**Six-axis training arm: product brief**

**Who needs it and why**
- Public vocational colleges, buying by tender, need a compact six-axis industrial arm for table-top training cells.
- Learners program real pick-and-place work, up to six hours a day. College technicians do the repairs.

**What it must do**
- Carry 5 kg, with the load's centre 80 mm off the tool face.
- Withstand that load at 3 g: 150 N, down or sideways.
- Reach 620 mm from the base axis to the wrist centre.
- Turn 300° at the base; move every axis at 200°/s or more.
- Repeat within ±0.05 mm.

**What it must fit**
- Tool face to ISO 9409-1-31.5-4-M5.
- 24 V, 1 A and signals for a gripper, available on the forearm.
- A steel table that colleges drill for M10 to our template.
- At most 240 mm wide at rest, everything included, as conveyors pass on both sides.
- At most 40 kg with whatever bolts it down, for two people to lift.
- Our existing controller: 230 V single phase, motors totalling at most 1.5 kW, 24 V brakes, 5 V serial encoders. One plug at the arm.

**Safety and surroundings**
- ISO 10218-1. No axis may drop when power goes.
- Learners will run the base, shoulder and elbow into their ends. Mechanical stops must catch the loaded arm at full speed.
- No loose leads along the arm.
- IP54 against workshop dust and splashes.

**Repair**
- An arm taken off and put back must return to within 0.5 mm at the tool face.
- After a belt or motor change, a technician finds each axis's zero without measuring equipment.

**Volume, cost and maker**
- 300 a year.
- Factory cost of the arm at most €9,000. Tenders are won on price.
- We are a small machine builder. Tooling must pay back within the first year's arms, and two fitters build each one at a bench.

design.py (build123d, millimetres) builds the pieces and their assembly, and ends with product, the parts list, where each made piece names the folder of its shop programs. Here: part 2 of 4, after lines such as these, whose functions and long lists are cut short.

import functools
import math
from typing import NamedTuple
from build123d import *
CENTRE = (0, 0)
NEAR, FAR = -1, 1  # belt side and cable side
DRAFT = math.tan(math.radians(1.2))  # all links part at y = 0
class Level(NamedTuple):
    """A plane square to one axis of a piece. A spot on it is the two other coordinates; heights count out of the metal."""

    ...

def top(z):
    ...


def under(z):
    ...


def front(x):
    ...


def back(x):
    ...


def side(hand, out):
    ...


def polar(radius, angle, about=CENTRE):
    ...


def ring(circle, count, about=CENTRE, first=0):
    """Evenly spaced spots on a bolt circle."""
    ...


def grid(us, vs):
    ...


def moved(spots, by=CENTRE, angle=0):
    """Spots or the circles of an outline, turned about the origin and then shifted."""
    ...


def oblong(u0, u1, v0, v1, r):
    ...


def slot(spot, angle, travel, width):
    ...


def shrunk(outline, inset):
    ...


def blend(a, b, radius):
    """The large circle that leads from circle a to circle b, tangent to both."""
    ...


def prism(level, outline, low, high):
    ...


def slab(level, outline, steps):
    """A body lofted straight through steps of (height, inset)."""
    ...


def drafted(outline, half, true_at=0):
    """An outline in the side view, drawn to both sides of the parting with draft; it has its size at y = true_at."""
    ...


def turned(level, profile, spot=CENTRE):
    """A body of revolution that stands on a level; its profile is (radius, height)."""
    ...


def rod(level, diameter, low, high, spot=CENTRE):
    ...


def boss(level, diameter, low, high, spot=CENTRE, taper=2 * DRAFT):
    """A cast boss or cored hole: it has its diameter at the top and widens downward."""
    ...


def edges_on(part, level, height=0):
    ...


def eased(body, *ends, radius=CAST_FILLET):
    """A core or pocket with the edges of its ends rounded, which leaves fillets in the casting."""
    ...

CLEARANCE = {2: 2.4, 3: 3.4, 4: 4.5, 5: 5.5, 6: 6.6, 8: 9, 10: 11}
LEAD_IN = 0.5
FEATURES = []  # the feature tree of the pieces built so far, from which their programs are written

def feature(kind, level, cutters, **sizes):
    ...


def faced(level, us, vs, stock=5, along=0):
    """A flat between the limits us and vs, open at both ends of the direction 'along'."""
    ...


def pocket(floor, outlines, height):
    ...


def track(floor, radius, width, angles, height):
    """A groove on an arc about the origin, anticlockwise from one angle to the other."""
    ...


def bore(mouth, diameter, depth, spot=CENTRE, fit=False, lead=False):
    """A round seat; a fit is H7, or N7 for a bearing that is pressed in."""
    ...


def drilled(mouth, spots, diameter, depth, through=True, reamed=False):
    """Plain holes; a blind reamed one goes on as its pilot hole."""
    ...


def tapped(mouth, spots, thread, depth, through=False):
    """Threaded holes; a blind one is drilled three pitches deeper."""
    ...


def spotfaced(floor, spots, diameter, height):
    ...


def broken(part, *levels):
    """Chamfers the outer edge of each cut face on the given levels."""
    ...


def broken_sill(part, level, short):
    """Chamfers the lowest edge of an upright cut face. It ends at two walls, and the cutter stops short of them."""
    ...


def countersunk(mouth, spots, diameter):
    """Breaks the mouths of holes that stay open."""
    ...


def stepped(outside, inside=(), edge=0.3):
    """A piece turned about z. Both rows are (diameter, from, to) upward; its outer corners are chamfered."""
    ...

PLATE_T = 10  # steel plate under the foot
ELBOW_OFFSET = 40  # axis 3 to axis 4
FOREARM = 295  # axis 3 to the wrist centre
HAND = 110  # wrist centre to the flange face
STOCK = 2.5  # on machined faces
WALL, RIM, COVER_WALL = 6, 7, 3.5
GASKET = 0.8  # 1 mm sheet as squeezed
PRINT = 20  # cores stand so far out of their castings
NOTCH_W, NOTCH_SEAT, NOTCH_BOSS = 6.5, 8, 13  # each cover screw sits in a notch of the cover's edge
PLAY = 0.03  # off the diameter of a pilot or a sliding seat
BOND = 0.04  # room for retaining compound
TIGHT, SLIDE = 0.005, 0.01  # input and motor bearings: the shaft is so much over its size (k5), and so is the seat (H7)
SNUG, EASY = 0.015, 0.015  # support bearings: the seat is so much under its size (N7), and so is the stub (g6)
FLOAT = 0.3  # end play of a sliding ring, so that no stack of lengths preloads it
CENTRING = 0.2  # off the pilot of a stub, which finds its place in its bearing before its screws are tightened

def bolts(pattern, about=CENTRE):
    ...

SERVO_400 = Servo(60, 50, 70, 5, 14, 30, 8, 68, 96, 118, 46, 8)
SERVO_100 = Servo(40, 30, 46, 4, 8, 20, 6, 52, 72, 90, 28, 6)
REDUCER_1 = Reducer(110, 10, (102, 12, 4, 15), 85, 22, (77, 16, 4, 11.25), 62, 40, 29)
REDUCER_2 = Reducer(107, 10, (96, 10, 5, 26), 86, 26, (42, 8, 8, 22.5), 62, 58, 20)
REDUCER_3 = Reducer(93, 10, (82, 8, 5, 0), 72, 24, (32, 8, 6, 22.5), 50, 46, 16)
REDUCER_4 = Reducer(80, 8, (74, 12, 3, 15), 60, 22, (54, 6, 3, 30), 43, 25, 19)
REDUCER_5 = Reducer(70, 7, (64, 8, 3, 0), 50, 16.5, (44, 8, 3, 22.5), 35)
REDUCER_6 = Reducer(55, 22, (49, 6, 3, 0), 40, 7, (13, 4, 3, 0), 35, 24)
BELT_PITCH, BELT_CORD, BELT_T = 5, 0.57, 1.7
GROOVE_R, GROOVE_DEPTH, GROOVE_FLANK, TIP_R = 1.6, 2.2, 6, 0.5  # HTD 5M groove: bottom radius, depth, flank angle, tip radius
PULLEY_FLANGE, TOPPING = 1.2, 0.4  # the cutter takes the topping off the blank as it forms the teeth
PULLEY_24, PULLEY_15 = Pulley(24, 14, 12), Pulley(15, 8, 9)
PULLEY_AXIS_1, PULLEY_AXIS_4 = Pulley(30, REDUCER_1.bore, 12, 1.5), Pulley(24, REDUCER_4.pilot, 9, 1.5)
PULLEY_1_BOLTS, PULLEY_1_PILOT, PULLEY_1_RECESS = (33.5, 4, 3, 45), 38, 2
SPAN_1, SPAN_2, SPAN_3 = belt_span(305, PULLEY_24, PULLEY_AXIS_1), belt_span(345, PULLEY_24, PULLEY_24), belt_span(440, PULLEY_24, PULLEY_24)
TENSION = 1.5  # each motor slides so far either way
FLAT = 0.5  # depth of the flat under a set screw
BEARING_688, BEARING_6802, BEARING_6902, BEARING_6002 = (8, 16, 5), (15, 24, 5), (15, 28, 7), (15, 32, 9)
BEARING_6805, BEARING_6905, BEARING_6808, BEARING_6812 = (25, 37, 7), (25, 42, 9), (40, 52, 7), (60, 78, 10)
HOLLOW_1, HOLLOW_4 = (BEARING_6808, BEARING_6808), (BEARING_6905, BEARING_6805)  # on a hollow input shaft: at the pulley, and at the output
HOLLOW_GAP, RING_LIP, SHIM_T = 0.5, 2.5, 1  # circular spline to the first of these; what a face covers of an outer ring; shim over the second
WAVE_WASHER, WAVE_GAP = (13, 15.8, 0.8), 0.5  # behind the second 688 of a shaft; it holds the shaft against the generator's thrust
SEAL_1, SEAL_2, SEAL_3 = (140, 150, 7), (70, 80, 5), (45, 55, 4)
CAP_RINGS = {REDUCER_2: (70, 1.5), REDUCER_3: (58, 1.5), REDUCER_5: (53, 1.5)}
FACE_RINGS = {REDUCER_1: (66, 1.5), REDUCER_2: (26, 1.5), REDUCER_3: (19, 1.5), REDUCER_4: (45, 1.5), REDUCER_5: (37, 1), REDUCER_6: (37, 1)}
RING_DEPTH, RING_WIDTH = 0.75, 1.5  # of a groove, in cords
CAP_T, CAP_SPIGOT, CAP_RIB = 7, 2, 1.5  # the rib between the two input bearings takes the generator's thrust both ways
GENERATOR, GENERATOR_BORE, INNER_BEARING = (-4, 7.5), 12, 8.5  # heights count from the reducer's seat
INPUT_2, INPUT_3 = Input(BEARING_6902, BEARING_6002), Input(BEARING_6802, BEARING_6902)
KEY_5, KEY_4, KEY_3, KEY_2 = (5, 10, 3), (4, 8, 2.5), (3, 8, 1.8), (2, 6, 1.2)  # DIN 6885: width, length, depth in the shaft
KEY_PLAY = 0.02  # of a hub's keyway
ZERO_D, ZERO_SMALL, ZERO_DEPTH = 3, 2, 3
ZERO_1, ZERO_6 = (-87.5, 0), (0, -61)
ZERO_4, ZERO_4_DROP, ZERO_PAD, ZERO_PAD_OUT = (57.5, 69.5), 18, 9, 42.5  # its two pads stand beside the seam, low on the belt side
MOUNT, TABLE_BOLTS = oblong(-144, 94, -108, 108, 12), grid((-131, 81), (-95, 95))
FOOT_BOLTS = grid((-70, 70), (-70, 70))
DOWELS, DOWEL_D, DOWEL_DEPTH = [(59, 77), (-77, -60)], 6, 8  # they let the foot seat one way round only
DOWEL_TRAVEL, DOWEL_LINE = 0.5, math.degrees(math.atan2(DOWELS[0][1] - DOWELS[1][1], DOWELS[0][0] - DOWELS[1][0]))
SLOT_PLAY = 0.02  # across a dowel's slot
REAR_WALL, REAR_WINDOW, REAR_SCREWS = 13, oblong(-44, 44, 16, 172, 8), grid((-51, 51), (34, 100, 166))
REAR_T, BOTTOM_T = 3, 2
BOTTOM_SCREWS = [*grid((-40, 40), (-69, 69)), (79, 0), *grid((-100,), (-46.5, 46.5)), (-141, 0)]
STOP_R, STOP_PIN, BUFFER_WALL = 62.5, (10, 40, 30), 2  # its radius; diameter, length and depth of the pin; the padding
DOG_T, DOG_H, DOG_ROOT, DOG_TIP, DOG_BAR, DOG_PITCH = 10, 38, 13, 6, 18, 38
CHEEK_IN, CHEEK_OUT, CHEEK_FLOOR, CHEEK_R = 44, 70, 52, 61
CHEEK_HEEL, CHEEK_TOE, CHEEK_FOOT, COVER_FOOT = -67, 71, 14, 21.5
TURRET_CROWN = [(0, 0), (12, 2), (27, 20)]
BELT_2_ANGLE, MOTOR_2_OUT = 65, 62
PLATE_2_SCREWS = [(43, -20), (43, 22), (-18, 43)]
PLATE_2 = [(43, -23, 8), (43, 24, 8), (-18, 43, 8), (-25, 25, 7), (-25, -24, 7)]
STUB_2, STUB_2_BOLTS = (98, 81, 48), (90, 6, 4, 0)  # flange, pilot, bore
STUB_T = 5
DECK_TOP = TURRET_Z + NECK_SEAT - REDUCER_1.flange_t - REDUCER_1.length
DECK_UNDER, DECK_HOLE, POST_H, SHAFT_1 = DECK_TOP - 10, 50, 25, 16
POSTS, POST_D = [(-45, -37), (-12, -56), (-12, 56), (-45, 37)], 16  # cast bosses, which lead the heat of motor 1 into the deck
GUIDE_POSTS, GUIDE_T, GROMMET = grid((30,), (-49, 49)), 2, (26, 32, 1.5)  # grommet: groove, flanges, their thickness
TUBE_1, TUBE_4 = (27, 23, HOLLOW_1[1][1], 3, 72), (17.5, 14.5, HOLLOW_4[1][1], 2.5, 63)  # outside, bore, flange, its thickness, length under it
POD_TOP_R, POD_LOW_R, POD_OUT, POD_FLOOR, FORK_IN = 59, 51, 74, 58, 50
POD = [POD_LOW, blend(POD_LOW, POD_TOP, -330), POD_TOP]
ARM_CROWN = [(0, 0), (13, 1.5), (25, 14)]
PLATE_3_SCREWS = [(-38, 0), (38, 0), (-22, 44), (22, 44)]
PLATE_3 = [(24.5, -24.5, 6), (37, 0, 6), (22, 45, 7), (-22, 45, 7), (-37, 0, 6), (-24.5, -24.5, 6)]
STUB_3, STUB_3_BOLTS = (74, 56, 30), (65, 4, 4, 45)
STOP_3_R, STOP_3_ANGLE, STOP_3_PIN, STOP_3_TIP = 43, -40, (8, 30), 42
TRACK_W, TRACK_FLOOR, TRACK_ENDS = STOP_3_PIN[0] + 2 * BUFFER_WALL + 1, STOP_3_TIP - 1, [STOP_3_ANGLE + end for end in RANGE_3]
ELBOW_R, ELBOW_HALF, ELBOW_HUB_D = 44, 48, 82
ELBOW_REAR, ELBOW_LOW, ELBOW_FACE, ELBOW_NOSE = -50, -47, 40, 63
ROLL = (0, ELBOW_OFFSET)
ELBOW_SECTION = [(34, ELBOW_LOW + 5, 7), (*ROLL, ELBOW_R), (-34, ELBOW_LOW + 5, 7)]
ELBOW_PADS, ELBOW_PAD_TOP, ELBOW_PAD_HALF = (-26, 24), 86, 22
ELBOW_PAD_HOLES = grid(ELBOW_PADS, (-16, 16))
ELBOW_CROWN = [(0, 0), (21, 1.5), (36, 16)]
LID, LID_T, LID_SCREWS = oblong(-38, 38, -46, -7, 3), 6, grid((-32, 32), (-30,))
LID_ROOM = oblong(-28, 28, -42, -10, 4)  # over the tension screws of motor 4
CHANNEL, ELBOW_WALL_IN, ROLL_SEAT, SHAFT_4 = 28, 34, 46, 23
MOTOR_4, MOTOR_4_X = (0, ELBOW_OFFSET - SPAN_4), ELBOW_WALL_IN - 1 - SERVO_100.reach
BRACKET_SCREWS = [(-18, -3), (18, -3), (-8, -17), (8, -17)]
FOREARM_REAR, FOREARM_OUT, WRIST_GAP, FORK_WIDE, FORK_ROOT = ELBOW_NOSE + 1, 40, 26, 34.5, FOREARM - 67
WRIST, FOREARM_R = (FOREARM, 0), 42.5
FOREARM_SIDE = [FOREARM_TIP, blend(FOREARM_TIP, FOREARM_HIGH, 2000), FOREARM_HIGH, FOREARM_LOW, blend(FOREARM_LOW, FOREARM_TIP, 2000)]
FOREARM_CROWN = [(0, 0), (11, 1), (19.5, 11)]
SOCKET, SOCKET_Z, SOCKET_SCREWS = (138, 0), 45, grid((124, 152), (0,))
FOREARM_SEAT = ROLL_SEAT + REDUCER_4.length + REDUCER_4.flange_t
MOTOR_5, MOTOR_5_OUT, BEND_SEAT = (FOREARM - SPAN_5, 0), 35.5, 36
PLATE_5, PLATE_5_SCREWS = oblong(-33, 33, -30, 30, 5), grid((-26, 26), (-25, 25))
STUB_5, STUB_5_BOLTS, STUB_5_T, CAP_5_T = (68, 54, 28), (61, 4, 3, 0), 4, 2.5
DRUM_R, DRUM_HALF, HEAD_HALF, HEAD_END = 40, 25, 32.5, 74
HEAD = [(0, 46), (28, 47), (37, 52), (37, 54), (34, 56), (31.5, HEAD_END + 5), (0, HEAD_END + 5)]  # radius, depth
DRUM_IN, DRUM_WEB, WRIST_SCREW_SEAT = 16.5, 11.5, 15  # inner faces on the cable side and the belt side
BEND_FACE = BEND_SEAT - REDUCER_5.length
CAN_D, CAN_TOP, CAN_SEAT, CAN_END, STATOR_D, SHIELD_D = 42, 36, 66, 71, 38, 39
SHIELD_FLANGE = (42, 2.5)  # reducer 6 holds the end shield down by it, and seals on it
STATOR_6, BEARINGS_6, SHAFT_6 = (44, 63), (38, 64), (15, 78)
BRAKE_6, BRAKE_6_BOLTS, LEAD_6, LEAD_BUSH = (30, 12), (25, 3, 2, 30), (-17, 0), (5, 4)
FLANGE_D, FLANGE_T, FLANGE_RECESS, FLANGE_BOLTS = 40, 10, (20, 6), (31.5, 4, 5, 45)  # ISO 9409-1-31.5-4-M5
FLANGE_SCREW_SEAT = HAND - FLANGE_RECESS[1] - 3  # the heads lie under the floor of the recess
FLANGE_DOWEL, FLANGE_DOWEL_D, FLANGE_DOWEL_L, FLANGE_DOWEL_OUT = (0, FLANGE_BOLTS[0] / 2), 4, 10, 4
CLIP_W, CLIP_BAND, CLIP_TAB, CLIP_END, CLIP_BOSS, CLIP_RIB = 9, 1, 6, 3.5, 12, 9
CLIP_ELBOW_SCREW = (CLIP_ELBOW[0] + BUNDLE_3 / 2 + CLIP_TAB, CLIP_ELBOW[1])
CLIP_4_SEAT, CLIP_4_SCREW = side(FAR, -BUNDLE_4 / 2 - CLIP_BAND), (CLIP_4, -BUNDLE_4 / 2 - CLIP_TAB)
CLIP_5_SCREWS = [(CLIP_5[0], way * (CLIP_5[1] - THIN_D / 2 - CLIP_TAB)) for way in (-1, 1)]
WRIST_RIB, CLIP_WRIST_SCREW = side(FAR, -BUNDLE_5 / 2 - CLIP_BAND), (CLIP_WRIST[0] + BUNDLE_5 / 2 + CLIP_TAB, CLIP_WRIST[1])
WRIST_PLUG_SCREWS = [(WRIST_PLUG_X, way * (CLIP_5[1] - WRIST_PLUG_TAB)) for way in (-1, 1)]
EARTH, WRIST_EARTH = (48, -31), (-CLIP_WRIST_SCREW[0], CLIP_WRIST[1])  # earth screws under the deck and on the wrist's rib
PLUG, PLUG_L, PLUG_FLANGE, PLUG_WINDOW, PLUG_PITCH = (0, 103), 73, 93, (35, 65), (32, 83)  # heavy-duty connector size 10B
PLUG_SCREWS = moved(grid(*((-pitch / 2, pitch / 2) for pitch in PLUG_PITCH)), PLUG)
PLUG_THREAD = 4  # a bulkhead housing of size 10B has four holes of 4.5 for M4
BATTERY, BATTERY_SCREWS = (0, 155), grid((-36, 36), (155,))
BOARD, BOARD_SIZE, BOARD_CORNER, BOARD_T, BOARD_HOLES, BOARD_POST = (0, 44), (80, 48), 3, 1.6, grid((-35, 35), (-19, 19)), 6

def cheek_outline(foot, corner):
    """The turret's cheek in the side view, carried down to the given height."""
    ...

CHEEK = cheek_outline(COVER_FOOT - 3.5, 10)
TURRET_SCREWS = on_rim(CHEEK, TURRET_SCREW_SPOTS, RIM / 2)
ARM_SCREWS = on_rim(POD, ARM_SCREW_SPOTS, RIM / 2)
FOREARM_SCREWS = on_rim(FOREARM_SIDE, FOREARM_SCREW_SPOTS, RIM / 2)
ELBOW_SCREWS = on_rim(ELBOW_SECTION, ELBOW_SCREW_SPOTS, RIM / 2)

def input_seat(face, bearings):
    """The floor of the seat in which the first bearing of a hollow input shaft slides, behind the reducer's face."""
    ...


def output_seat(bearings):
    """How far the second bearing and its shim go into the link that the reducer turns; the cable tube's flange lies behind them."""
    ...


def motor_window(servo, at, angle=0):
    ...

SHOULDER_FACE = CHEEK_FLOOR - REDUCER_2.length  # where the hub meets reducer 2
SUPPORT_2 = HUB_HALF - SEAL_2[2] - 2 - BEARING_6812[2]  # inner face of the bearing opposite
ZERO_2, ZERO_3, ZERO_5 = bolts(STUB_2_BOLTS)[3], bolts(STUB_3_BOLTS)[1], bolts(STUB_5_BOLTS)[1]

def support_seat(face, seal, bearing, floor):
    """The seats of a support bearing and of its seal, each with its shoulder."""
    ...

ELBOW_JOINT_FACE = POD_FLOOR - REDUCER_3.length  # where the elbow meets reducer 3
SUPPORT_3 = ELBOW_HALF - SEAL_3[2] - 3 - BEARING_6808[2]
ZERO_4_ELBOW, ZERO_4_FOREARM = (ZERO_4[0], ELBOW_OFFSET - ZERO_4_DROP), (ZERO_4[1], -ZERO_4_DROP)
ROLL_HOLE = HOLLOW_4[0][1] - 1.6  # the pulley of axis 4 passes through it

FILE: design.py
@functools.cache
def elbow_skin():
    with BuildPart() as skin:
        rear, face = ELBOW_REAR - STOCK - 0.5, ELBOW_FACE + STOCK
        add(prism(front(0), ELBOW_SECTION, -70, 60) & drafted(oblong(rear, face, ELBOW_LOW - 0.5, 100, 1.5), 50))
        add(rod(front(0), 2 * ELBOW_R, 0, 80, ROLL) & drafted(oblong(-10, ELBOW_NOSE + STOCK + 0.5, -20, 100, 5), 50))
        for hand in (NEAR, FAR):
            add(boss(side(hand, 0), ELBOW_HUB_D, 36, ELBOW_HALF, taper=DRAFT))
        ends = [(*polar(STOP_3_R, angle), TRACK_W / 2 + 2) for angle in TRACK_ENDS]
        lug = [ends[1], (0, 0, STOP_3_R + TRACK_W / 2 + 2), ends[0], (0, 20, 15)]
        add(slab(side(FAR, ELBOW_HALF), lug, [(-16, 0), (0, 16 * DRAFT)]))
        add(boss(side(NEAR, 0), ZERO_PAD, 33, ZERO_PAD_OUT, ZERO_4_ELBOW))
        add([drafted(oblong(x - 6, x + 6, 60, ELBOW_PAD_TOP + 2, 2), ELBOW_PAD_HALF) for x in ELBOW_PADS])
        add(boss(side(NEAR, ELBOW_HALF).flipped(), REDUCER_3.body - 3, -1, ELBOW_HALF - ELBOW_JOINT_FACE - 2 * STOCK), mode=Mode.SUBTRACT)
    return skin.part


@functools.cache
def elbow_core():
    floor = ELBOW_LOW + 5.5
    with BuildPart() as core:
        add(eased(rod(front(0), 2 * (ELBOW_R - RIM), ELBOW_REAR - PRINT, ELBOW_WALL_IN - STOCK, ROLL), front(ELBOW_WALL_IN - STOCK)))
        add([rod(side(hand, 0), ELBOW_HUB_D, CHANNEL, ELBOW_HALF) for hand in (NEAR, FAR)], mode=Mode.SUBTRACT)
        add(prism(front(0), oblong(-CHANNEL, CHANNEL, floor, ELBOW_OFFSET, 6), ELBOW_REAR - PRINT, ELBOW_WALL_IN - STOCK))
        add(boss(side(NEAR, CHANNEL).flipped(), 41, -1, STOCK), mode=Mode.SUBTRACT)
        add(prism(back(ELBOW_REAR), slot(polar(4, 0, CLIP_ELBOW_SCREW), 0, 4, CLIP_W), -12, 2), mode=Mode.SUBTRACT)
        add(rod(side(FAR, 0), BEARING_6808[1] - 4 - 2 * STOCK, 0, ELBOW_HALF + PRINT))
        add(rod(front(0), ROLL_HOLE - 2 * STOCK, 0, ELBOW_NOSE + PRINT, ROLL))
        add(rod(front(0), REDUCER_4.body - 3, ROLL_SEAT + 2 * STOCK, ELBOW_NOSE + PRINT, ROLL))
    return core.part


def make_elbow_housing():
    with BuildPart() as elbow:
        add(elbow_skin())
        add(elbow_core(), mode=Mode.SUBTRACT)
        # belt side: the output of reducer 3
        bore(side(NEAR, ELBOW_HALF), REDUCER_3.body + 3, ELBOW_HALF - ELBOW_JOINT_FACE - STOCK, lead=True)
        bore(side(NEAR, ELBOW_JOINT_FACE + STOCK), REDUCER_3.pilot, STOCK, fit=True, lead=True)
        drilled(side(NEAR, ELBOW_JOINT_FACE), bolts(REDUCER_3.face_bolts), CLEARANCE[6], ELBOW_JOINT_FACE - CHANNEL + STOCK)
        drilled(side(NEAR, ZERO_PAD_OUT), [ZERO_4_ELBOW], ZERO_D, ZERO_DEPTH, through=False, reamed=True)
        # cable side: the support bearing, the track of the stop pin, the seat of the output screws
        support_seat(ELBOW_HALF, SEAL_3, BEARING_6808, SUPPORT_3)
        bore(side(FAR, SUPPORT_3), BEARING_6808[1] - 4, SUPPORT_3 - CHANNEL + 1)
        track(side(FAR, TRACK_FLOOR), STOP_3_R, TRACK_W, TRACK_ENDS, ELBOW_HALF - TRACK_FLOOR)
        drilled(side(FAR, ELBOW_HALF), [ZERO_3], ZERO_D, ZERO_DEPTH, through=False, reamed=True)
        bore(side(FAR, STOCK - CHANNEL), 44, STOCK)
        # rear: the cover, and the inner face that carries reducer 4's screws and the motor bracket
        faced(back(ELBOW_REAR), (-48, 48), (-52, 88), along=1)
        tapped(back(ELBOW_REAR), [*ELBOW_SCREWS, CLIP_ELBOW_SCREW], 3, 8)
        wall = [(18, -31.5, 9.5), (7.5, 52, 20), (-7.5, 52, 20), (-18, -31.5, 9.5)]
        pocket(back(ELBOW_WALL_IN), [wall], STOCK)
        # front: reducer 4 with the bearing of its input, the lid and the tension slots
        faced(front(ELBOW_NOSE), (-48, 48), (-8, 88))
        bore(front(ELBOW_NOSE), REDUCER_4.body + 2, ELBOW_NOSE - ROLL_SEAT - STOCK, ROLL, lead=True)
        bore(front(ROLL_SEAT + STOCK), REDUCER_4.body, STOCK, ROLL, fit=True, lead=True)
        seat = input_seat(ROLL_SEAT, HOLLOW_4)
        bore(front(ROLL_SEAT), HOLLOW_4[0][1] + SLIDE, ROLL_SEAT - seat, ROLL, fit=True, lead=True)
        bore(front(seat), ROLL_HOLE, seat - ELBOW_WALL_IN + STOCK, ROLL)
        drilled(front(ROLL_SEAT), bolts(REDUCER_4.face_bolts, ROLL), CLEARANCE[3], ROLL_SEAT - ELBOW_WALL_IN)
        pocket(front(ELBOW_FACE), [oblong(-39, 39, -53, -6, 4)], 5)
        pocket(
            front(ELBOW_WALL_IN - 0.5), [slot(s, 90, TENSION, CLEARANCE[3]) for s in moved(BRACKET_SCREWS, MOTOR_4)], ELBOW_FACE - ELBOW_WALL_IN + 0.5
        )
        tapped(front(ELBOW_FACE), LID_SCREWS, 3, 7)
        # accessory pads
        faced(top(ELBOW_PAD_TOP), (-36, 34), (-24, 24), 3)
        tapped(top(ELBOW_PAD_TOP), ELBOW_PAD_HOLES, 3, 4.5)
        countersunk(top(ELBOW_PAD_TOP), ELBOW_PAD_HOLES, 3)
        broken(elbow, back(ELBOW_REAR), front(ELBOW_NOSE), top(ELBOW_PAD_TOP))
        broken_sill(elbow, front(ELBOW_FACE), 2.5)
    return elbow.part


@functools.cache
def forearm_skin():
    with BuildPart() as skin:
        add(drafted(FOREARM_SIDE, FOREARM_OUT + STOCK, FOREARM_OUT))
        neck = turned(front(0), [(0, 50), (ELBOW_R, 50), (ELBOW_R, 80), (ELBOW_R - 5, 100), (0, 100)])
        add(neck & drafted(oblong(FOREARM_REAR - STOCK - 0.5, 110, -60, 60, 5), 50))
        add(drafted(oblong(SOCKET[0] - 20, SOCKET[0] + 20, 30, SOCKET_Z + STOCK, 2), 11))
        add(boss(side(NEAR, 0), ZERO_PAD, 33, ZERO_PAD_OUT, ZERO_4_FOREARM))
    return skin.part


WRIST_FORK = oblong(FORK_ROOT, FOREARM + 65, -65, 65, 10)
TUBE_4_SEAT = FOREARM_SEAT + output_seat(HOLLOW_4) + TUBE_4[3]


@functools.cache
def forearm_gap():
    with BuildPart() as gap:
        add(drafted(WRIST_FORK, WRIST_GAP))
        for way in (-1, 1):  # room for the head at the ends of its swing
            add(
                drafted(
                    oblong(FORK_ROOT + 2, FOREARM - 2, *sorted((19 * way, 62 * way)), 6), FORK_WIDE
                ) - rod(side(FAR, 0), 2 * FOREARM_R + 4, -50, 50, WRIST)
            )
        add(rod(side(NEAR, 0), STUB_5[1] + 1 - 2 * STOCK, 0, FOREARM_OUT + STOCK, WRIST))
        add(rod(side(FAR, 0), STUB_5[1] - 2 * STOCK, 0, FOREARM_OUT + STOCK, WRIST))
    return gap.part


@functools.cache
def forearm_core():
    room = prism(side(FAR, 0), shrunk(FOREARM_SIDE, RIM), -60, 60)
    with BuildPart() as core:
        add(room & prism(side(FAR, 0), oblong(TUBE_4_SEAT + 4, FORK_ROOT - 9, -60, 60, 5), -FOREARM_OUT - STOCK, FOREARM_OUT + STOCK))
        add(prism(side(NEAR, 0), oblong(MOTOR_5[0] - 38, FORK_ROOT, -60, 60, 5), MOTOR_5_OUT - 7, 50), mode=Mode.SUBTRACT)
        add(prism(side(NEAR, 0), motor_window(SERVO_100, MOTOR_5), 0, FOREARM_OUT + STOCK))
        add(prism(CLIP_4_SEAT, slot(polar(15, -90, CLIP_4_SCREW), 90, 15, CLIP_BOSS - 1), -CLIP_RIB, 2), mode=Mode.SUBTRACT)
        add(rod(front(0), TUBE_4[0] + 1.5, FOREARM_REAR - PRINT, 100))
        add(rod(front(0), TUBE_4[2] - 2 * STOCK, FOREARM_REAR - PRINT, TUBE_4_SEAT - STOCK))
        add(eased(rod(front(0), REDUCER_4.flange - 2 * STOCK, FOREARM_REAR - PRINT, FOREARM_SEAT - STOCK), front(FOREARM_SEAT - STOCK)))
    return core.part


def make_forearm():
    with BuildPart() as arm:
        add(forearm_skin())
        add([forearm_gap(), forearm_core()], mode=Mode.SUBTRACT)
        for hand in (NEAR, FAR):
            faced(side(hand, FOREARM_OUT), (78, FOREARM + 48), (-50, 50), along=1)
            tapped(side(hand, FOREARM_OUT), FOREARM_SCREWS + (CLIP_5_SCREWS + WRIST_PLUG_SCREWS) * (hand == FAR), 3, 8)
        cheek = BEND_SEAT - WRIST_GAP
        # belt side: reducer 5 and its motor
        bore(side(NEAR, FOREARM_OUT), REDUCER_5.flange, FOREARM_OUT - BEND_SEAT, WRIST, fit=True, lead=True)
        bore(side(NEAR, BEND_SEAT), STUB_5[1] + 1, cheek + 1, WRIST)
        tapped(side(NEAR, BEND_SEAT), bolts(REDUCER_5.flange_bolts, WRIST), 3, cheek, through=True)
        pocket(side(NEAR, MOTOR_5_OUT), [shrunk(moved(PLATE_5, MOTOR_5), -TENSION)], FOREARM_OUT - MOTOR_5_OUT)
        tapped(side(NEAR, MOTOR_5_OUT), moved(PLATE_5_SCREWS, MOTOR_5), 3, 7, through=True)
        drilled(side(NEAR, ZERO_PAD_OUT), [ZERO_4_FOREARM], ZERO_D, ZERO_DEPTH, through=False, reamed=True)
        # cable side: the rib for the harness clip, and the hollow stub
        spotfaced(CLIP_4_SEAT, [CLIP_4_SCREW], CLIP_BOSS + 2, 2)
        tapped(CLIP_4_SEAT, [CLIP_4_SCREW], 3, CLIP_RIB, through=True)
        bore(side(FAR, FOREARM_OUT), STUB_5[0] + 1, FOREARM_OUT - BEND_SEAT, WRIST)
        bore(side(FAR, BEND_SEAT), STUB_5[1], cheek + 1, WRIST, fit=True, lead=True)
        tapped(side(FAR, BEND_SEAT), bolts(STUB_5_BOLTS, WRIST), 3, cheek, through=True)
        # rear: the output of reducer 4, the bearing of its input and the cable tube
        faced(back(FOREARM_REAR), (-48, 48), (-48, 48))
        bore(back(FOREARM_REAR), REDUCER_4.flange, FOREARM_SEAT - FOREARM_REAR, fit=True, lead=True)
        bore(back(FOREARM_SEAT), TUBE_4[2] + SLIDE, TUBE_4_SEAT - FOREARM_SEAT, fit=True, lead=True)
        bore(back(TUBE_4_SEAT), TUBE_4[0] + 6.5, 4.5)
        tapped(back(FOREARM_SEAT), bolts(REDUCER_4.flange_bolts), 3, 7)
        # top: the user socket
        pocket(top(SOCKET_Z), [oblong(SOCKET[0] - 22, SOCKET[0] + 22, -13, 13, 4)], 3)
        drilled(top(SOCKET_Z), [SOCKET], 12, 11.5)
        tapped(top(SOCKET_Z), SOCKET_SCREWS, 3, 11.5, through=True)
        broken(arm, back(FOREARM_REAR), top(SOCKET_Z))
    return arm.part


SUPPORT_5 = DRUM_HALF - BEARING_6808[2]
DRUM = [(0, 0, DRUM_R), (-78, -42, -48), (-26, -53, 5), (26, -53, 5), (78, -42, -48)]


@functools.cache
def wrist_skin():
    with BuildPart() as skin:
        add(turned(under(0), HEAD) & drafted(oblong(-50, 50, -HEAD_END - STOCK, 0, 5), HEAD_HALF))
        add(drafted(DRUM, DRUM_HALF - 1))
        for hand in (NEAR, FAR):
            add(boss(side(hand, 0), 62, 20, DRUM_HALF + 1.5))
        add(boss(side(NEAR, DRUM_HALF).flipped(), REDUCER_5.body - 2 * STOCK, -2, DRUM_HALF - BEND_FACE - STOCK), mode=Mode.SUBTRACT)
    return skin.part


@functools.cache
def wrist_core():
    with BuildPart() as core:
        add(eased(rod(side(FAR, 0), 2 * (DRUM_R - WALL), -DRUM_WEB, DRUM_IN), side(NEAR, DRUM_WEB), side(FAR, DRUM_IN)))
        add(prism(side(FAR, 0), oblong(-23, 23, -CAN_TOP - 2, 0, 4), -9, 9))
        add(rod(side(FAR, 0), BEARING_6808[1] - 3 - 2 * STOCK, 0, DRUM_HALF + PRINT))
        add(prism(WRIST_RIB, slot((0, WRIST_EARTH[1]), 0, WRIST_EARTH[0], CLIP_W - 1), -DRUM_WEB, 1.5), mode=Mode.SUBTRACT)
        add(rod(under(0), BRAKE_6[0] - 2, 20, HEAD_END))
        add(rod(under(0), CAN_D - 2 * STOCK, CAN_TOP + 1, HEAD_END + PRINT))
    return core.part


def make_wrist_housing():
    with BuildPart() as wrist:
        add(wrist_skin())
        add(wrist_core(), mode=Mode.SUBTRACT)
        for hand in (NEAR, FAR):
            bore(side(hand, DRUM_HALF + 1.5), 66, 1.5)
        # belt side: the output of reducer 5 and the inner bearing of its shaft
        bore(side(NEAR, DRUM_HALF), REDUCER_5.body, DRUM_HALF - BEND_FACE, fit=True, lead=True)
        bore(side(NEAR, BEND_FACE), BEARING_688[1] + SLIDE, BEARING_688[2] + WAVE_GAP, fit=True, lead=True)
        drilled(side(NEAR, BEND_FACE), bolts(REDUCER_5.face_bolts), CLEARANCE[3], BEND_FACE - DRUM_WEB)
        # cable side: the support bearing, the seats of the output screws, the rib for the clip and the earth screw
        bore(side(FAR, DRUM_HALF), BEARING_6808[1] - SNUG, BEARING_6808[2], fit=True, lead=True)
        bore(side(FAR, SUPPORT_5), BEARING_6808[1] - 1.8, SUPPORT_5 - DRUM_IN + 3)
        spotfaced(side(FAR, -WRIST_SCREW_SEAT), bolts(REDUCER_5.face_bolts), 6, WRIST_SCREW_SEAT - DRUM_WEB)
        pocket(WRIST_RIB, [slot((0, WRIST_EARTH[1]), 0, WRIST_EARTH[0], CLIP_BOSS + 1)], 1.5)
        tapped(WRIST_RIB, [CLIP_WRIST_SCREW, WRIST_EARTH], 3, 7)
        drilled(side(FAR, DRUM_HALF), [ZERO_5], ZERO_SMALL, ZERO_DEPTH, through=False, reamed=True)
        drilled(side(FAR, HEAD_HALF), [ZERO_6], ZERO_SMALL, ZERO_DEPTH, through=False, reamed=True)
        # head: the motor cartridge and reducer 6
        faced(under(-HEAD_END), (-36, 36), (-36, 36))
        bore(under(-HEAD_END), REDUCER_6.flange, HEAD_END - CAN_SEAT, fit=True, lead=True)
        bore(under(-CAN_SEAT), CAN_D + 0.6, CAN_SEAT - CAN_TOP + 1, lead=True)
        bore(under(1 - CAN_TOP), BRAKE_6[0] + 2, CAN_TOP - 21)
        tapped(under(-CAN_SEAT), bolts(REDUCER_6.flange_bolts), 3, 9)
    return wrist.part


# ================================================================ covers
class Cover(NamedTuple):
    """A cast cover on its gasket. One with a floor ends there in a flat wall."""

    seam: Level
    outline: list
    crown: list
    radius: float
    screws: list
    floor: float = None


def crown(cover, inset):
    """A cover's smooth body, or the room in it: a steep wall, a bevel and a flat top, rounded into each other."""
    (_, _), (knee, knee_in), (high, high_in) = cover.crown
    bevel = math.atan2(high_in - knee_in, high - knee)
    steps = [
        (-STOCK, inset - STOCK * knee_in / knee),
        (knee - inset * math.tan(bevel / 2), knee_in + inset),
        (high - inset, high_in + inset * math.tan(math.pi / 4 - bevel / 2)),
    ]
    with BuildPart() as body:
        add(slab(cover.seam, cover.outline, steps))
        fillet([e for height, _ in steps[1:] for e in edges_on(body, cover.seam, height)], cover.radius - inset)
        if cover.floor is not None:
            add(slab(cover.seam, oblong(-200, 200, cover.floor + inset, 400, 5), [(-5, -10 * DRAFT), (45, 90 * DRAFT)]), mode=Mode.INTERSECT)
            floor = min(body.faces(), key=lambda face: face.center().Z)
            fillet([e for e in floor.edges() if e not in edges_on(body, cover.seam, -STOCK)], 5 - min(inset, 3))
    return body.part


def cover_room(cover):
    """A boss behind each screw closes its notch against the room."""
    face, screw_boss = cover.seam.flipped(), boss(top(0), NOTCH_BOSS - 1, -40, STOCK + 1, taper=DRAFT * 1.5)
    places = [Plane(face.point((u, v)), x_dir=face.point(polar(1, outward)) - face.point(), z_dir=face.way) for u, v, outward in cover.screws]
    return crown(cover, COVER_WALL).cut(*(place * screw_boss for place in places))


def finished_cover(cover, reliefs=()):
    with BuildPart() as shell:
        add(crown(cover, 0))
        add(cover_room(cover), mode=Mode.SUBTRACT)
        box = shell.part.bounding_box()
        us, vs = ((round(tuple(box.min)[k]) - 5, round(tuple(box.max)[k]) + 5) for k in range(3) if k != cover.seam.axis)
        faced(cover.seam.flipped(), us, vs, STOCK, along=int(vs[1] - vs[0] > us[1] - us[0]))
        for relief in reliefs:
            bore(cover.seam.flipped(), *relief)
        notches = [slot(polar(4, s[2], s), s[2], 4, NOTCH_W) for s in cover.screws]
        pocket(cover.seam.raised(NOTCH_SEAT), notches, cover.crown[-1][0] - NOTCH_SEAT)
        drilled(cover.seam.flipped(), cover.screws, CLEARANCE[3], NOTCH_SEAT)
    return shell.part


def turret_cover(hand):
    return Cover(side(hand, CHEEK_OUT + GASKET), cheek_outline(-30, 30), TURRET_CROWN, 18, TURRET_SCREWS, COVER_FOOT)


def arm_cover(hand):
    return Cover(side(hand, POD_OUT + GASKET), POD, ARM_CROWN, 9, ARM_SCREWS)


FOREARM_COVER = Cover(side(NEAR, FOREARM_OUT + GASKET), FOREARM_SIDE, FOREARM_CROWN, 13, FOREARM_SCREWS)
ELBOW_COVER = Cover(back(ELBOW_REAR - GASKET), [(15, -75, 25), ELBOW_SECTION[1], (-15, -75, 25)], ELBOW_CROWN, 20, ELBOW_SCREWS, ELBOW_LOW)


def make_turret_cover_near():
    return finished_cover(turret_cover(NEAR))


def make_turret_cover_far():
    return finished_cover(turret_cover(FAR))


def make_arm_cover_near():
    return finished_cover(arm_cover(NEAR))


def make_arm_cover_far():
    return finished_cover(arm_cover(FAR))


def make_forearm_cover():
    """Milled out round the cap of reducer 5, and over the pulleys and the encoder."""
    return finished_cover(FOREARM_COVER, [(REDUCER_5.flange + 1.5, 7, WRIST), (34, 17, WRIST), (44, 17, MOTOR_5)])


def make_elbow_cover():
    return finished_cover(ELBOW_COVER)


# ================================================================ sheet pieces
def sheet(outline, thickness, windows=(), holes=()):
    """A flat piece; holes are (spots, diameter)."""
    FEATURES.append(dict(kind="sheet", outline=outline, thickness=thickness, windows=windows, holes=holes))
    add(prism(top(0), outline, 0, thickness))
    cutters = [prism(top(0), w, 0, thickness) for w in windows] + [rod(top(0), d, 0, thickness, s) for spots, d in holes for s in spots]
    if cutters:
        add(cutters, mode=Mode.SUBTRACT)

def make_mounting_plate():
    with BuildPart() as plate:
        sheet(MOUNT, PLATE_T, holes=[(TABLE_BOLTS, CLEARANCE[10])])
        tapped(top(PLATE_T), FOOT_BOLTS, 8, PLATE_T, through=True)
        drilled(top(PLATE_T), DOWELS, DOWEL_D, PLATE_T, reamed=True)
        broken(plate, top(PLATE_T), under(0))
    return plate.part


REAR_PLATE = [(45, 13, 7), (*blend((45, 13, 7), (50, 177, 7), 400)[:2], 400), (50, 177, 7)]
REAR_PLATE += [(-y, z, r) for y, z, r in REAR_PLATE[::-1]]
BOTTOM = [(77, 0, 7), (66, 46, 6), (57, 58, -6), (46, 76, 6), (-46, 76, 6), (-57, 58, -6), (-139, 46, 6)]
BOTTOM += [(x, -y, r) for x, y, r in BOTTOM[:0:-1]]


def make_connector_plate():
    with BuildPart() as plate:
        window = moved(oblong(-PLUG_WINDOW[0] / 2, PLUG_WINDOW[0] / 2, -PLUG_WINDOW[1] / 2, PLUG_WINDOW[1] / 2, 2), PLUG)
        sheet(REAR_PLATE, REAR_T, [window], [(REAR_SCREWS, CLEARANCE[4])])
        tapped(top(REAR_T), PLUG_SCREWS, PLUG_THREAD, REAR_T, through=True)
        tapped(top(REAR_T), BATTERY_SCREWS, 3, REAR_T, through=True)
        drilled(top(REAR_T), moved(BOARD_HOLES, BOARD), 4.2, REAR_T)
    return plate.part


def make_bottom_plate():
    with BuildPart() as plate:
        sheet(BOTTOM, BOTTOM_T, holes=[(BOTTOM_SCREWS, CLEARANCE[3])])
    return plate.part


def make_harness_bracket():
    """Grips the harness under axis 1. The leads go in one by one through its keyhole."""
    half = [(*GUIDE_POSTS[0], 7), (32, -13, 5), (15, -13, 5)]
    outline = [*half, (0, 0, -GROMMET[0] / 2), *((x, -y, r) for x, y, r in half[::-1]), (0, 0, 21)]
    with BuildPart() as bracket:
        sheet(outline, GUIDE_T, holes=[(GUIDE_POSTS, CLEARANCE[4])])
    return bracket.part


def make_stop_dog():
    """A tapered tongue on a bar, which stands on two feet; its root is rounded deep into the bar."""
    foot, root = DOG_PITCH / 2, 3.5
    half = [(foot + 4, 1.5 - DOG_BAR, 1.5), (foot + 4.5, -1, 1), (foot - 4.5, -1, 1), (DOG_ROOT / 2 + root, 0, -root)]
    with BuildPart() as dog:
        sheet([*half, (0, DOG_H - DOG_TIP / 2, DOG_TIP / 2), *((-x, y, r) for x, y, r in half[::-1])], DOG_T)
        drilled(side(NEAR, DOG_BAR), grid((-foot, foot), (DOG_T / 2,)), CLEARANCE[6], DOG_BAR)
    return dog.part


def gasket(outline, window, screws, hole=CLEARANCE[3]):
    with BuildPart() as seal:
        sheet(outline, 1, [window], [(screws, hole)])
    return seal.part


def make_turret_gasket():
    return gasket(cheek_outline(COVER_FOOT, 10), shrunk(CHEEK, RIM), TURRET_SCREWS)


def make_arm_gasket():
    return gasket(POD, shrunk(POD, RIM), ARM_SCREWS)


def make_forearm_gasket():
    return gasket(FOREARM_SIDE, shrunk(FOREARM_SIDE, RIM), FOREARM_SCREWS)


def make_elbow_gasket():
    outline = [(y, z + 2 * (z < 0), r) for y, z, r in ELBOW_SECTION]
    return gasket(outline, [(22, -35, 6.5), (*ROLL, ELBOW_R - RIM), (-22, -35, 6.5)], ELBOW_SCREWS)


def make_connector_gasket():
    return gasket(REAR_PLATE, REAR_WINDOW, REAR_SCREWS, CLEARANCE[4])


def make_bottom_gasket():
    return gasket(BOTTOM, [(0, 0, 72), (-67, 48, -6), (-127, 34, 8), (-127, -34, 8), (-67, -48, -6)], BOTTOM_SCREWS)


def make_lid_gasket():
    return gasket(LID, LID_ROOM, LID_SCREWS)


def make_encoder_board():
    with BuildPart() as board:
        u, v = (size / 2 for size in BOARD_SIZE)
        sheet(oblong(-u, u, -v, v, BOARD_CORNER), BOARD_T, holes=[(BOARD_HOLES, 3.2)])
    return board.part


# ================================================================ motor mounts and the elbow's lid
def servo_seat(servo, through=True):
    """The pilot bore and the four threads for a servo, in a plate that stands on z = 0."""
    bore(under(0), servo.pilot, servo.plate, fit=True, lead=True)
    corners = ring(servo.circle, 4, first=45)
    tapped(under(0), corners if through else corners[:2], servo.screw, servo.plate, through=True)
    if not through:
        tapped(under(0), corners[2:], servo.screw, servo.plate + 1.5)


def motor_plate(servo, outline, screws, thread, angle):
    with BuildPart() as plate:
        sheet(outline, servo.plate)
        servo_seat(servo)
        pocket(under(servo.plate), [slot(s, angle, TENSION, CLEARANCE[thread]) for s in screws], servo.plate)
    return plate.part


PLATE_1_SCREWS = moved(POSTS, (SPAN_1, 0))


def make_motor_plate_1():
    x, y = PLATE_1_SCREWS[2]
    outline = [(-24, -24, 8), (14, -62, -30), (x, -y, 8), (SPAN_1, 0, -36), (x, y, 8), (14, 62, -30), (-24, 24, 8)]
    return motor_plate(SERVO_400, outline, PLATE_1_SCREWS, 4, 0)


def make_motor_plate_2():
    return motor_plate(SERVO_400, PLATE_2, PLATE_2_SCREWS, 4, BELT_2_ANGLE)


def make_motor_plate_3():
    return motor_plate(SERVO_400, PLATE_3, PLATE_3_SCREWS, 4, 90)


def make_motor_plate_5():
    return motor_plate(SERVO_100, PLATE_5, PLATE_5_SCREWS, 3, 0)


def make_motor_bracket_4():
    height, outline = ELBOW_WALL_IN - MOTOR_4_X, oblong(-21.5, 21.5, -20.5, 20.5, 3)
    with BuildPart() as bracket:
        FEATURES.append(dict(kind="outline", level=top(height), outline=outline, depth=height))
        add(prism(top(0), outline, 0, height))
        servo_seat(SERVO_100, through=False)
        pocket(top(SERVO_100.plate), [[(0, 0, 14.6), (0, 30, 18)], oblong(-30, 30, 10, 30, 7)], height - SERVO_100.plate)
        tapped(top(height), BRACKET_SCREWS, 3, 8)
    return bracket.part


def make_elbow_lid():
    with BuildPart() as lid:
        FEATURES.append(dict(kind="outline", level=under(0), outline=LID, depth=LID_T))
        add(prism(top(0), LID, 0, LID_T))
        pocket(under(4), [LID_ROOM], 4)
        drilled(under(0), LID_SCREWS, CLEARANCE[3], LID_T)
        spotfaced(top(LID_T - 3), LID_SCREWS, 6, 3)
    return lid.part


# ================================================================ turned pieces unless said
def keyseat(diameter, key, middle):
    """For a parallel key on the +x side of a shaft along z."""
    width, length, depth = key
    pocket(front(diameter / 2 - depth), [slot((0, middle), 90, (length - width) / 2, width)], depth)


def flat(diameter, low, high, way=1):
    pocket(Level(0, way, way * (diameter / 2 - FLAT)), [oblong(-6, 6, low, high, 2.5)], FLAT)


def input_cap(reducer, stack):
    t, inner, outer = reducer.flange_t, stack.inner[1], stack.outer[1]
    rib, end = stack.outer_at - CAP_RIB, stack.pulley_at - CAP_RIB
    with BuildPart() as cap:
        outside = [(reducer.cup + 4 - PLAY, t - CAP_SPIGOT, t), (reducer.flange - 0.4, t, t + CAP_T), (outer + 10, t + CAP_T, end)]
        stepped(outside, [(inner + SLIDE, t - CAP_SPIGOT, rib), (inner - 3, rib, stack.outer_at), (outer + SLIDE, stack.outer_at, end)], LEAD_IN)
        drilled(top(t + CAP_T), bolts(reducer.flange_bolts), CLEARANCE[5], CAP_T)
    return cap.part


def make_input_cap_2():
    return input_cap(REDUCER_2, INPUT_2)


def make_input_cap_3():
    return input_cap(REDUCER_3, INPUT_3)


GENERATOR_KEY, SPACER_D = sum(GENERATOR) / 2, 17.5


def input_shaft(stack):
    (low, collar), step = GENERATOR, stack.pulley_at - 0.3
    with BuildPart() as shaft:
        stepped(
            [
                (GENERATOR_BORE - PLAY, low + 0.5, collar), (SPACER_D, collar, INNER_BEARING), (stack.inner[0] + TIGHT, INNER_BEARING, step),
                (PULLEY_24.bore - PLAY, step, stack.pulley_at + PULLEY_24.width)
            ]
        )
        tapped(under(low + 0.5), [CENTRE], 4, 9)
        keyseat(GENERATOR_BORE, KEY_4, GENERATOR_KEY)
        keyseat(PULLEY_24.bore, KEY_5, stack.belt_at)
    return shaft.part


def make_input_shaft_2():
    return input_shaft(INPUT_2)


def make_input_shaft():
    return input_shaft(INPUT_3)


def make_input_spacer():
    with BuildPart() as spacer:
        stepped([(SPACER_D, 0, CAP_RIB)], [(BEARING_6802[0] + 0.1, 0, CAP_RIB)], edge=0)
    return spacer.part


BEARING_5, PULLEY_5, GENERATOR_5 = 3.5, 10.5, -7  # heights over the seat of reducer 5


def make_input_cap_5():
    t, (_, seat, width) = REDUCER_5.flange_t, BEARING_688
    with BuildPart() as cap:
        outside = [(REDUCER_5.cup - 1 - PLAY, BEARING_5, t), (REDUCER_5.flange - 0.4, t, t + CAP_5_T)]
        stepped(outside, [(seat + SLIDE, BEARING_5, BEARING_5 + width), (seat - 3, BEARING_5 + width, t + CAP_5_T)])
        drilled(top(t + CAP_5_T), bolts(REDUCER_5.flange_bolts), CLEARANCE[3], CAP_5_T)
    return cap.part


KEY_5_AT, PULLEY_5_KEY = GENERATOR_5 - 4.5, PULLEY_5 + KEY_3[1] / 2


def make_input_shaft_5():
    d, _, width = BEARING_688
    with BuildPart() as shaft:
        stepped(
            [
                (d + TIGHT, -REDUCER_5.length - width, GENERATOR_5), (d + 2, GENERATOR_5, BEARING_5), (d + TIGHT, BEARING_5, BEARING_5 + width),
                (d - PLAY, BEARING_5 + width, PULLEY_5 + PULLEY_15.width)
            ]
        )
        keyseat(d, KEY_2, KEY_5_AT)
        keyseat(d, KEY_3, PULLEY_5_KEY)
    return shaft.part


def stub(sizes, pattern, thickness, steps):
    """A hollow stub that carries a support bearing and lets the harness through; its flange stands on z = 0."""
    flange, pilot, hole = sizes
    with BuildPart() as piece:
        stepped([*steps, (pilot - CENTRING, steps[-1][2], 0), (flange, 0, thickness)], [(hole, steps[0][1], thickness)], 0.6)
        drilled(top(thickness), bolts(pattern), CLEARANCE[pattern[2]], thickness)
    return piece.part


def make_shoulder_stub():
    low, (d, _, width) = SUPPORT_2 - CHEEK_FLOOR, BEARING_6812
    end, land = low + width + FLOAT, low + width + 1
    return stub(STUB_2, STUB_2_BOLTS, STUB_T, [(d - EASY, low, end), (d + 6, end, land), (SEAL_2[0], land, CHEEK_IN - CHEEK_FLOOR)])


def make_elbow_stub():
    low, (d, _, width) = SUPPORT_3 - POD_FLOOR, BEARING_6808
    end = low + width + FLOAT
    return stub(STUB_3, STUB_3_BOLTS, STUB_T, [(d - EASY, low, end), (SEAL_3[0], end, FORK_IN - POD_FLOOR)])


def make_wrist_stub():
    low, (d, _, width) = SUPPORT_5 - BEND_SEAT, BEARING_6808
    end = low + width + FLOAT
    return stub(STUB_5, STUB_5_BOLTS, STUB_5_T, [(d - EASY, low, end), (d + 5, end, low + width + 2)])


def cable_tube(sizes):
    outside, hole, flange, thickness, length = sizes
    with BuildPart() as tube:
        stepped([(outside, -length, 0), (flange - 0.1, 0, thickness)], [(hole, -length, thickness)], LEAD_IN)
    return tube.part


def make_cable_tube_1():
    return cable_tube(TUBE_1)


def make_cable_tube_4():
    return cable_tube(TUBE_4)


def toothed(pulley):
    """The outline of an HTD 5M pulley: round-bottomed grooves whose flanks flare out into rounded tips."""
    sin, cos = math.sin(math.radians(GROOVE_FLANK)), math.cos(math.radians(GROOVE_FLANK))
    across = GROOVE_R + TIP_R - pulley.root * sin
    along = math.sqrt((pulley.outside / 2 - TIP_R) ** 2 - across**2)
    x, y = along * cos - across * sin, along * sin + across * cos
    groove = [(x, -y, TIP_R), (pulley.root, 0, -GROOVE_R), (x, y, TIP_R)]
    return [circle for k in range(pulley.teeth) for circle in moved(groove, angle=360 * k / pulley.teeth)]


def pulley_body(pulley, inside=None):
    flange, blank = pulley.outside + 2 * pulley.rim, pulley.outside + 2 * TOPPING
    stepped([(flange, 0, PULLEY_FLANGE), (blank, PULLEY_FLANGE, pulley.width)], inside or [(pulley.bore, 0, pulley.width)])
    level, outline, height = top(PULLEY_FLANGE), toothed(pulley), pulley.width - PULLEY_FLANGE
    cutter = rod(level, flange + 1, 0, height) - prism(level, outline, 0, height)
    feature("teeth", level, cutter, count=pulley.teeth, outline=outline, height=height)


def set_screw_height(pulley):
    return (pulley.width + PULLEY_FLANGE) / 2


def keyway(diameter, key, low, high):
    """Cuts the hub's keyway on the +x side, and gives how far it reaches from the axis."""
    reach, width = diameter / 2 + key[0] - key[2] + 0.3, key[0] + KEY_PLAY
    add(Solid.make_box(reach, width, high - low, Plane((0, -width / 2, low))), mode=Mode.SUBTRACT)
    return reach


def keyed_pulley(pulley, key, way=1):
    """The key drives it, and a set screw in the bottom of a groove holds it along the shaft: over the key, or opposite."""
    with BuildPart() as piece:
        pulley_body(pulley)
        FEATURES.append(dict(kind="keyway", w=key[0], to=keyway(pulley.bore, key, 0, pulley.width), length=pulley.width))
        tapped(Level(0, way, way * pulley.root), [(0, set_screw_height(pulley))], 3, pulley.root - pulley.bore / 2 + 0.5, through=True)
    return piece.part


def make_pulley_24():
    return keyed_pulley(PULLEY_24, KEY_5)


def make_pulley_15():
    return keyed_pulley(PULLEY_15, KEY_3)


def make_pulley_axis_1():
    with BuildPart() as pulley:
        pulley_body(PULLEY_AXIS_1, [(PULLEY_1_PILOT, 0, PULLEY_1_RECESS), (REDUCER_1.bore, PULLEY_1_RECESS, PULLEY_AXIS_1.width)])
        drilled(top(PULLEY_AXIS_1.width), bolts(PULLEY_1_BOLTS), 3.2, PULLEY_AXIS_1.width - PULLEY_1_RECESS)
    return pulley.part


def make_pulley_axis_4():
    return keyed_pulley(PULLEY_AXIS_4, KEY_3, -1)


# Axis 6: z is the depth under the wrist centre
def make_motor_can():
    upper, (_, seat, width), step = BEARINGS_6[0], BEARING_688, CAN_END - SHIELD_FLANGE[1]
    with BuildPart() as can:
        inside = [
            (seat - 3, CAN_TOP, upper), (seat + SLIDE, upper, upper + width), (STATOR_D - 4, upper + width, STATOR_6[0]),
            (STATOR_D + BOND, STATOR_6[0], BEARINGS_6[1]), (SHIELD_D, BEARINGS_6[1], step), (SHIELD_FLANGE[0] + 0.2, step, CAN_END)
        ]
        stepped([(CAN_D, CAN_TOP, CAN_SEAT), (REDUCER_6.flange - PLAY, CAN_SEAT, CAN_END)], inside)
        drilled(top(CAN_END), bolts(REDUCER_6.flange_bolts), CLEARANCE[3], CAN_END - CAN_SEAT)
        tapped(under(CAN_TOP), bolts(BRAKE_6_BOLTS), 2, upper + width - CAN_TOP, through=True)
        spotfaced(under(STATOR_6[0] + 0.5), [LEAD_6], LEAD_BUSH[0], STATOR_6[0] + 0.5 - CAN_TOP)
    return can.part


def make_end_shield():
    low, (_, seat, width), step = BEARINGS_6[1], BEARING_688, CAN_END - SHIELD_FLANGE[1]
    floor = low + width + WAVE_GAP
    with BuildPart() as shield:
        stepped([(SHIELD_D - PLAY, low + FLOAT, step), (SHIELD_FLANGE[0], step, CAN_END)], [(seat + SLIDE, low + FLOAT, floor), (seat - 3, floor, CAN_END)])
    return shield.part


GENERATOR_6, KEY_6_AT, DISC_6 = (72, 79), 74, (31, 35)


def make_motor_shaft():
    (upper, lower), (d, _, width) = BEARINGS_6, BEARING_688
    with BuildPart() as shaft:
        stepped(
            [
                (d - 2, SHAFT_6[0], upper), (d + TIGHT, upper, upper + width), (d + 2, upper + width, lower), (d + TIGHT, lower, lower + width),
                (d - PLAY, lower + width, SHAFT_6[1])
            ]
        )
        keyseat(d, KEY_2, KEY_6_AT)
        flat(d - 2, SHAFT_6[0] - 3, DISC_6[1] + 0.5)
    return shaft.part


def make_tool_flange():
    """ISO 9409-1-31.5-4-M5."""
    low, (recess, depth) = HAND - FLANGE_T, FLANGE_RECESS
    with BuildPart() as flange:
        stepped(
            [(REDUCER_6.pilot - PLAY, low - 1.5, low), (FLANGE_D, low, HAND)], [(5, low - 1.5, HAND - depth), (recess, HAND - depth, HAND)], LEAD_IN
        )
        tapped(top(HAND), bolts(FLANGE_BOLTS), 5, FLANGE_T, through=True)
        drilled(top(HAND), [(FLANGE_BOLTS[0] / 2, 0)], 5, FLANGE_T, reamed=True)
        pocket(under(low + FLANGE_DOWEL_OUT + 1), [slot(FLANGE_DOWEL, 90, DOWEL_TRAVEL, FLANGE_DOWEL_D + SLOT_PLAY)], FLANGE_DOWEL_OUT + 1)
        drilled(top(HAND - depth), bolts(REDUCER_6.face_bolts), CLEARANCE[3], FLANGE_T - depth + 1.5)
        spotfaced(top(FLANGE_SCREW_SEAT), bolts(REDUCER_6.face_bolts), 6, HAND - depth - FLANGE_SCREW_SEAT)
    return flange.part


# ================================================================ bought parts
# They have their outer and mounting sizes; teeth, balls, windings, contacts and the plugs' gaskets are left out
def tube(outside, inside, low, high):
    return turned(top(0), [(inside / 2, low), (outside / 2, low), (outside / 2, high), (inside / 2, high)])


def holes(spots, diameter, low, high):
    add([rod(top(0), diameter, low, high, s) for s in spots], mode=Mode.SUBTRACT)


def block(u0, u1, v0, v1, low, high, r=1):
    return prism(top(0), oblong(u0, u1, v0, v1, r), low, high)


@functools.cache
def cap_screw(thread, length):
    """ISO 4762."""
    head, key = {2: (3.8, 1.5), 3: (5.5, 2.5), 4: (7, 3), 5: (8.5, 4), 6: (10, 5), 8: (13, 6), 10: (16, 8)}[thread]
    r, c = thread / 2, thread / 10
    with BuildPart() as screw:
        add(
            turned(
                top(0),
                [(0, -length), (r - c, -length), (r, c - length), (r, 0), (head / 2, 0), (head / 2, thread - c), (head / 2 - c, thread), (0, thread)]
            )
        )
        with BuildSketch(Plane.XY.offset(thread)):
            RegularPolygon(key / 2, 6, major_radius=False)
        extrude(amount=-0.55 * thread, mode=Mode.SUBTRACT)
    return screw.part


@functools.cache
def button_screw(thread, length):
    """ISO 7380."""
    head, high = 1.9 * thread, 0.55 * thread
    with BuildPart() as screw:
        add(
            turned(
                top(0),
                [
                    (0, -length), (thread / 2, -length), (thread / 2, 0), (head / 2, 0), (head / 2, 0.3), (0.4 * head, 0.6 * high),
                    (0.22 * head, high), (0, high)
                ]
            )
        )
        with BuildSketch(Plane.XY.offset(high)):
            RegularPolygon(0.32 * thread, 6, major_radius=False)
        extrude(amount=-0.6 * high, mode=Mode.SUBTRACT)
    return screw.part


def parallel_key(key):
    """Lies along z, its floor on x = 0."""
    width, length, _ = key
    return prism(front(0), slot(CENTRE, 90, (length - width) / 2, width), 0, width)


def bearing_rings(bearing):
    """The balls, which hold the rings together, are drawn as a ridge of the outer ring in the inner ring's race."""
    d, outside, width = bearing
    middle, low, high = (d + outside) / 2 if d > 25 else d + 0.34 * (outside - d), 0.4 * width, 0.6 * width
    outer = tube(outside, middle + 0.2, 0, width) + tube(outside, middle - 0.8, low, high)
    return outer, tube(middle - 0.2, d, 0, width) - tube(outside, middle - 1.2, low - 0.1, high + 0.1)


def shaft_seal(seal):
    d, outside, width = seal
    r, rim = d / 2, outside / 2
    return turned(
        top(0), [(rim, 0), (rim, width), (r + 0.8, width), (r, 1), (r, 0.3), (r + 0.9, 0.3), (r + 1.7, width - 1), (rim - 1, width - 1), (rim - 1, 0)]
    )


def o_ring(size):
    """Squeezed between the floor of its groove and z = 0."""
    bore, cord = size
    return Pos(0, 0, -RING_DEPTH * cord / 2) * Solid.make_torus((bore + cord) / 2, cord / 2)


def ring_groove(face, size):
    bore, cord = size
    inner, floor = (bore + cord - RING_WIDTH * cord) / 2, -RING_DEPTH * cord
    add(turned(face, [(inner, floor), (inner + RING_WIDTH * cord, floor), (inner + RING_WIDTH * cord, 0), (inner, 0)]), mode=Mode.SUBTRACT)


def shim(bearing):
    return tube(bearing[1] - 0.1, bearing[1] - 2 * RING_LIP, 0, SHIM_T)


def pin_buffer(pin, length):
    return tube(pin[0] + 2 * BUFFER_WALL, pin[0] + BOND, 0, length)


def wave_washer():
    """Drawn at its free height about the gap that it stands in, from z = 0; its waves are left out."""
    bore, outside, free = WAVE_WASHER
    return tube(outside, bore, (WAVE_GAP - free) / 2, (WAVE_GAP + free) / 2)


def hex_post():
    with BuildPart() as post:
        with BuildSketch():
            RegularPolygon(4, 6, major_radius=False)
        extrude(amount=POST_H)
        add(rod(top(0), 4, -8, 0))
        holes([CENTRE], 4, POST_H - 10, POST_H)
    return post.part


def belt(span, driven, driver, width):
    """Round the driven pulley at the origin and the motor's on -x; its teeth are left out."""
    inside = [(0, 0, driven.outside / 2), (-span, 0, driver.outside / 2)]
    return prism(top(0), shrunk(inside, -BELT_T), -width / 2, width / 2) - prism(top(0), inside, -width, width)


def servo_plugs(servo):
    """Where the power plug and the encoder plug sit on the cap: x of each, y of their middle, and their size."""
    size = servo.frame / 10 + 2
    return (-size * 0.7, size * 0.7), servo.frame / 2 - 1 - size / 2, size


def servo_parts(servo):
    """Stator, brake, encoder and rotor; the flange face is z = 0 and the shaft points up."""
    half, core, corners = servo.frame / 2, 0.55 * servo.frame, ring(servo.circle, 4, first=45)
    reliefs = [
        prism(top(0), slot(polar(servo.circle / 2 + 5, a), a, 5, 1.6 * servo.screw + 1.6), -servo.length, -servo.flange) for a in range(45, 360, 90)
    ]
    with BuildPart() as stator:
        add(block(-half, half, -half, half, -servo.stator, 0, servo.frame / 10))
        add(rod(top(0), servo.pilot, 0, 2.5))
        add(reliefs, mode=Mode.SUBTRACT)
        holes(corners, CLEARANCE[servo.screw], -servo.flange, 0)
        holes([CENTRE], core + 1, 8 - servo.stator, -servo.flange - 4)
        holes([CENTRE], servo.shaft + 0.1, -servo.stator, 3)
    with BuildPart() as brake:
        add(block(-half, half, -half, half, -servo.brake, -servo.stator, servo.frame / 10))
        add(reliefs, mode=Mode.SUBTRACT)
        holes([CENTRE], core + 6, -servo.stator - 7, -servo.stator - 3)
        holes([CENTRE], servo.shaft + 0.1, -servo.brake, -servo.stator)
    with BuildPart() as encoder:
        add(rod(top(0), servo.cap, -servo.length, -servo.brake))
        xs, y, size = servo_plugs(servo)
        add([block(x - size / 2, x + size / 2, y - size, y + size / 2, -servo.length, 2 * size - servo.length) for x in xs])
        holes([CENTRE], servo.cap - 12, 3 - servo.length, -servo.brake)
    with BuildPart() as rotor:
        add(rod(top(0), servo.shaft, -servo.brake - 8, servo.reach))
        add(rod(top(0), core, 9 - servo.stator, -servo.flange - 5))
        add(rod(top(0), core + 5, -servo.stator - 6.5, -servo.stator - 3.5))
        add(rod(top(0), servo.cap - 14, -servo.brake - 9, -servo.brake - 8))
        if servo is SERVO_400:
            keyseat(servo.shaft, KEY_5, MOTOR_KEY)
        else:
            keyseat(servo.shaft, KEY_3, SMALL_MOTOR_KEY)
    return stator.part, brake.part, encoder.part, rotor.part


MOTOR_KEY, SMALL_MOTOR_KEY, HOLLOW_KEY = 23.5, 15, -17.5
GENERATOR_HUB = 10  # of reducers 5 and 6; it bears on the inner ring of a 688


def generator_cam(cup, hole, low, high, key):
    with BuildPart() as cam:
        add(tube(cup - 1.2, hole, low, high))
        keyway(hole, key, low, high)
    return cam.part
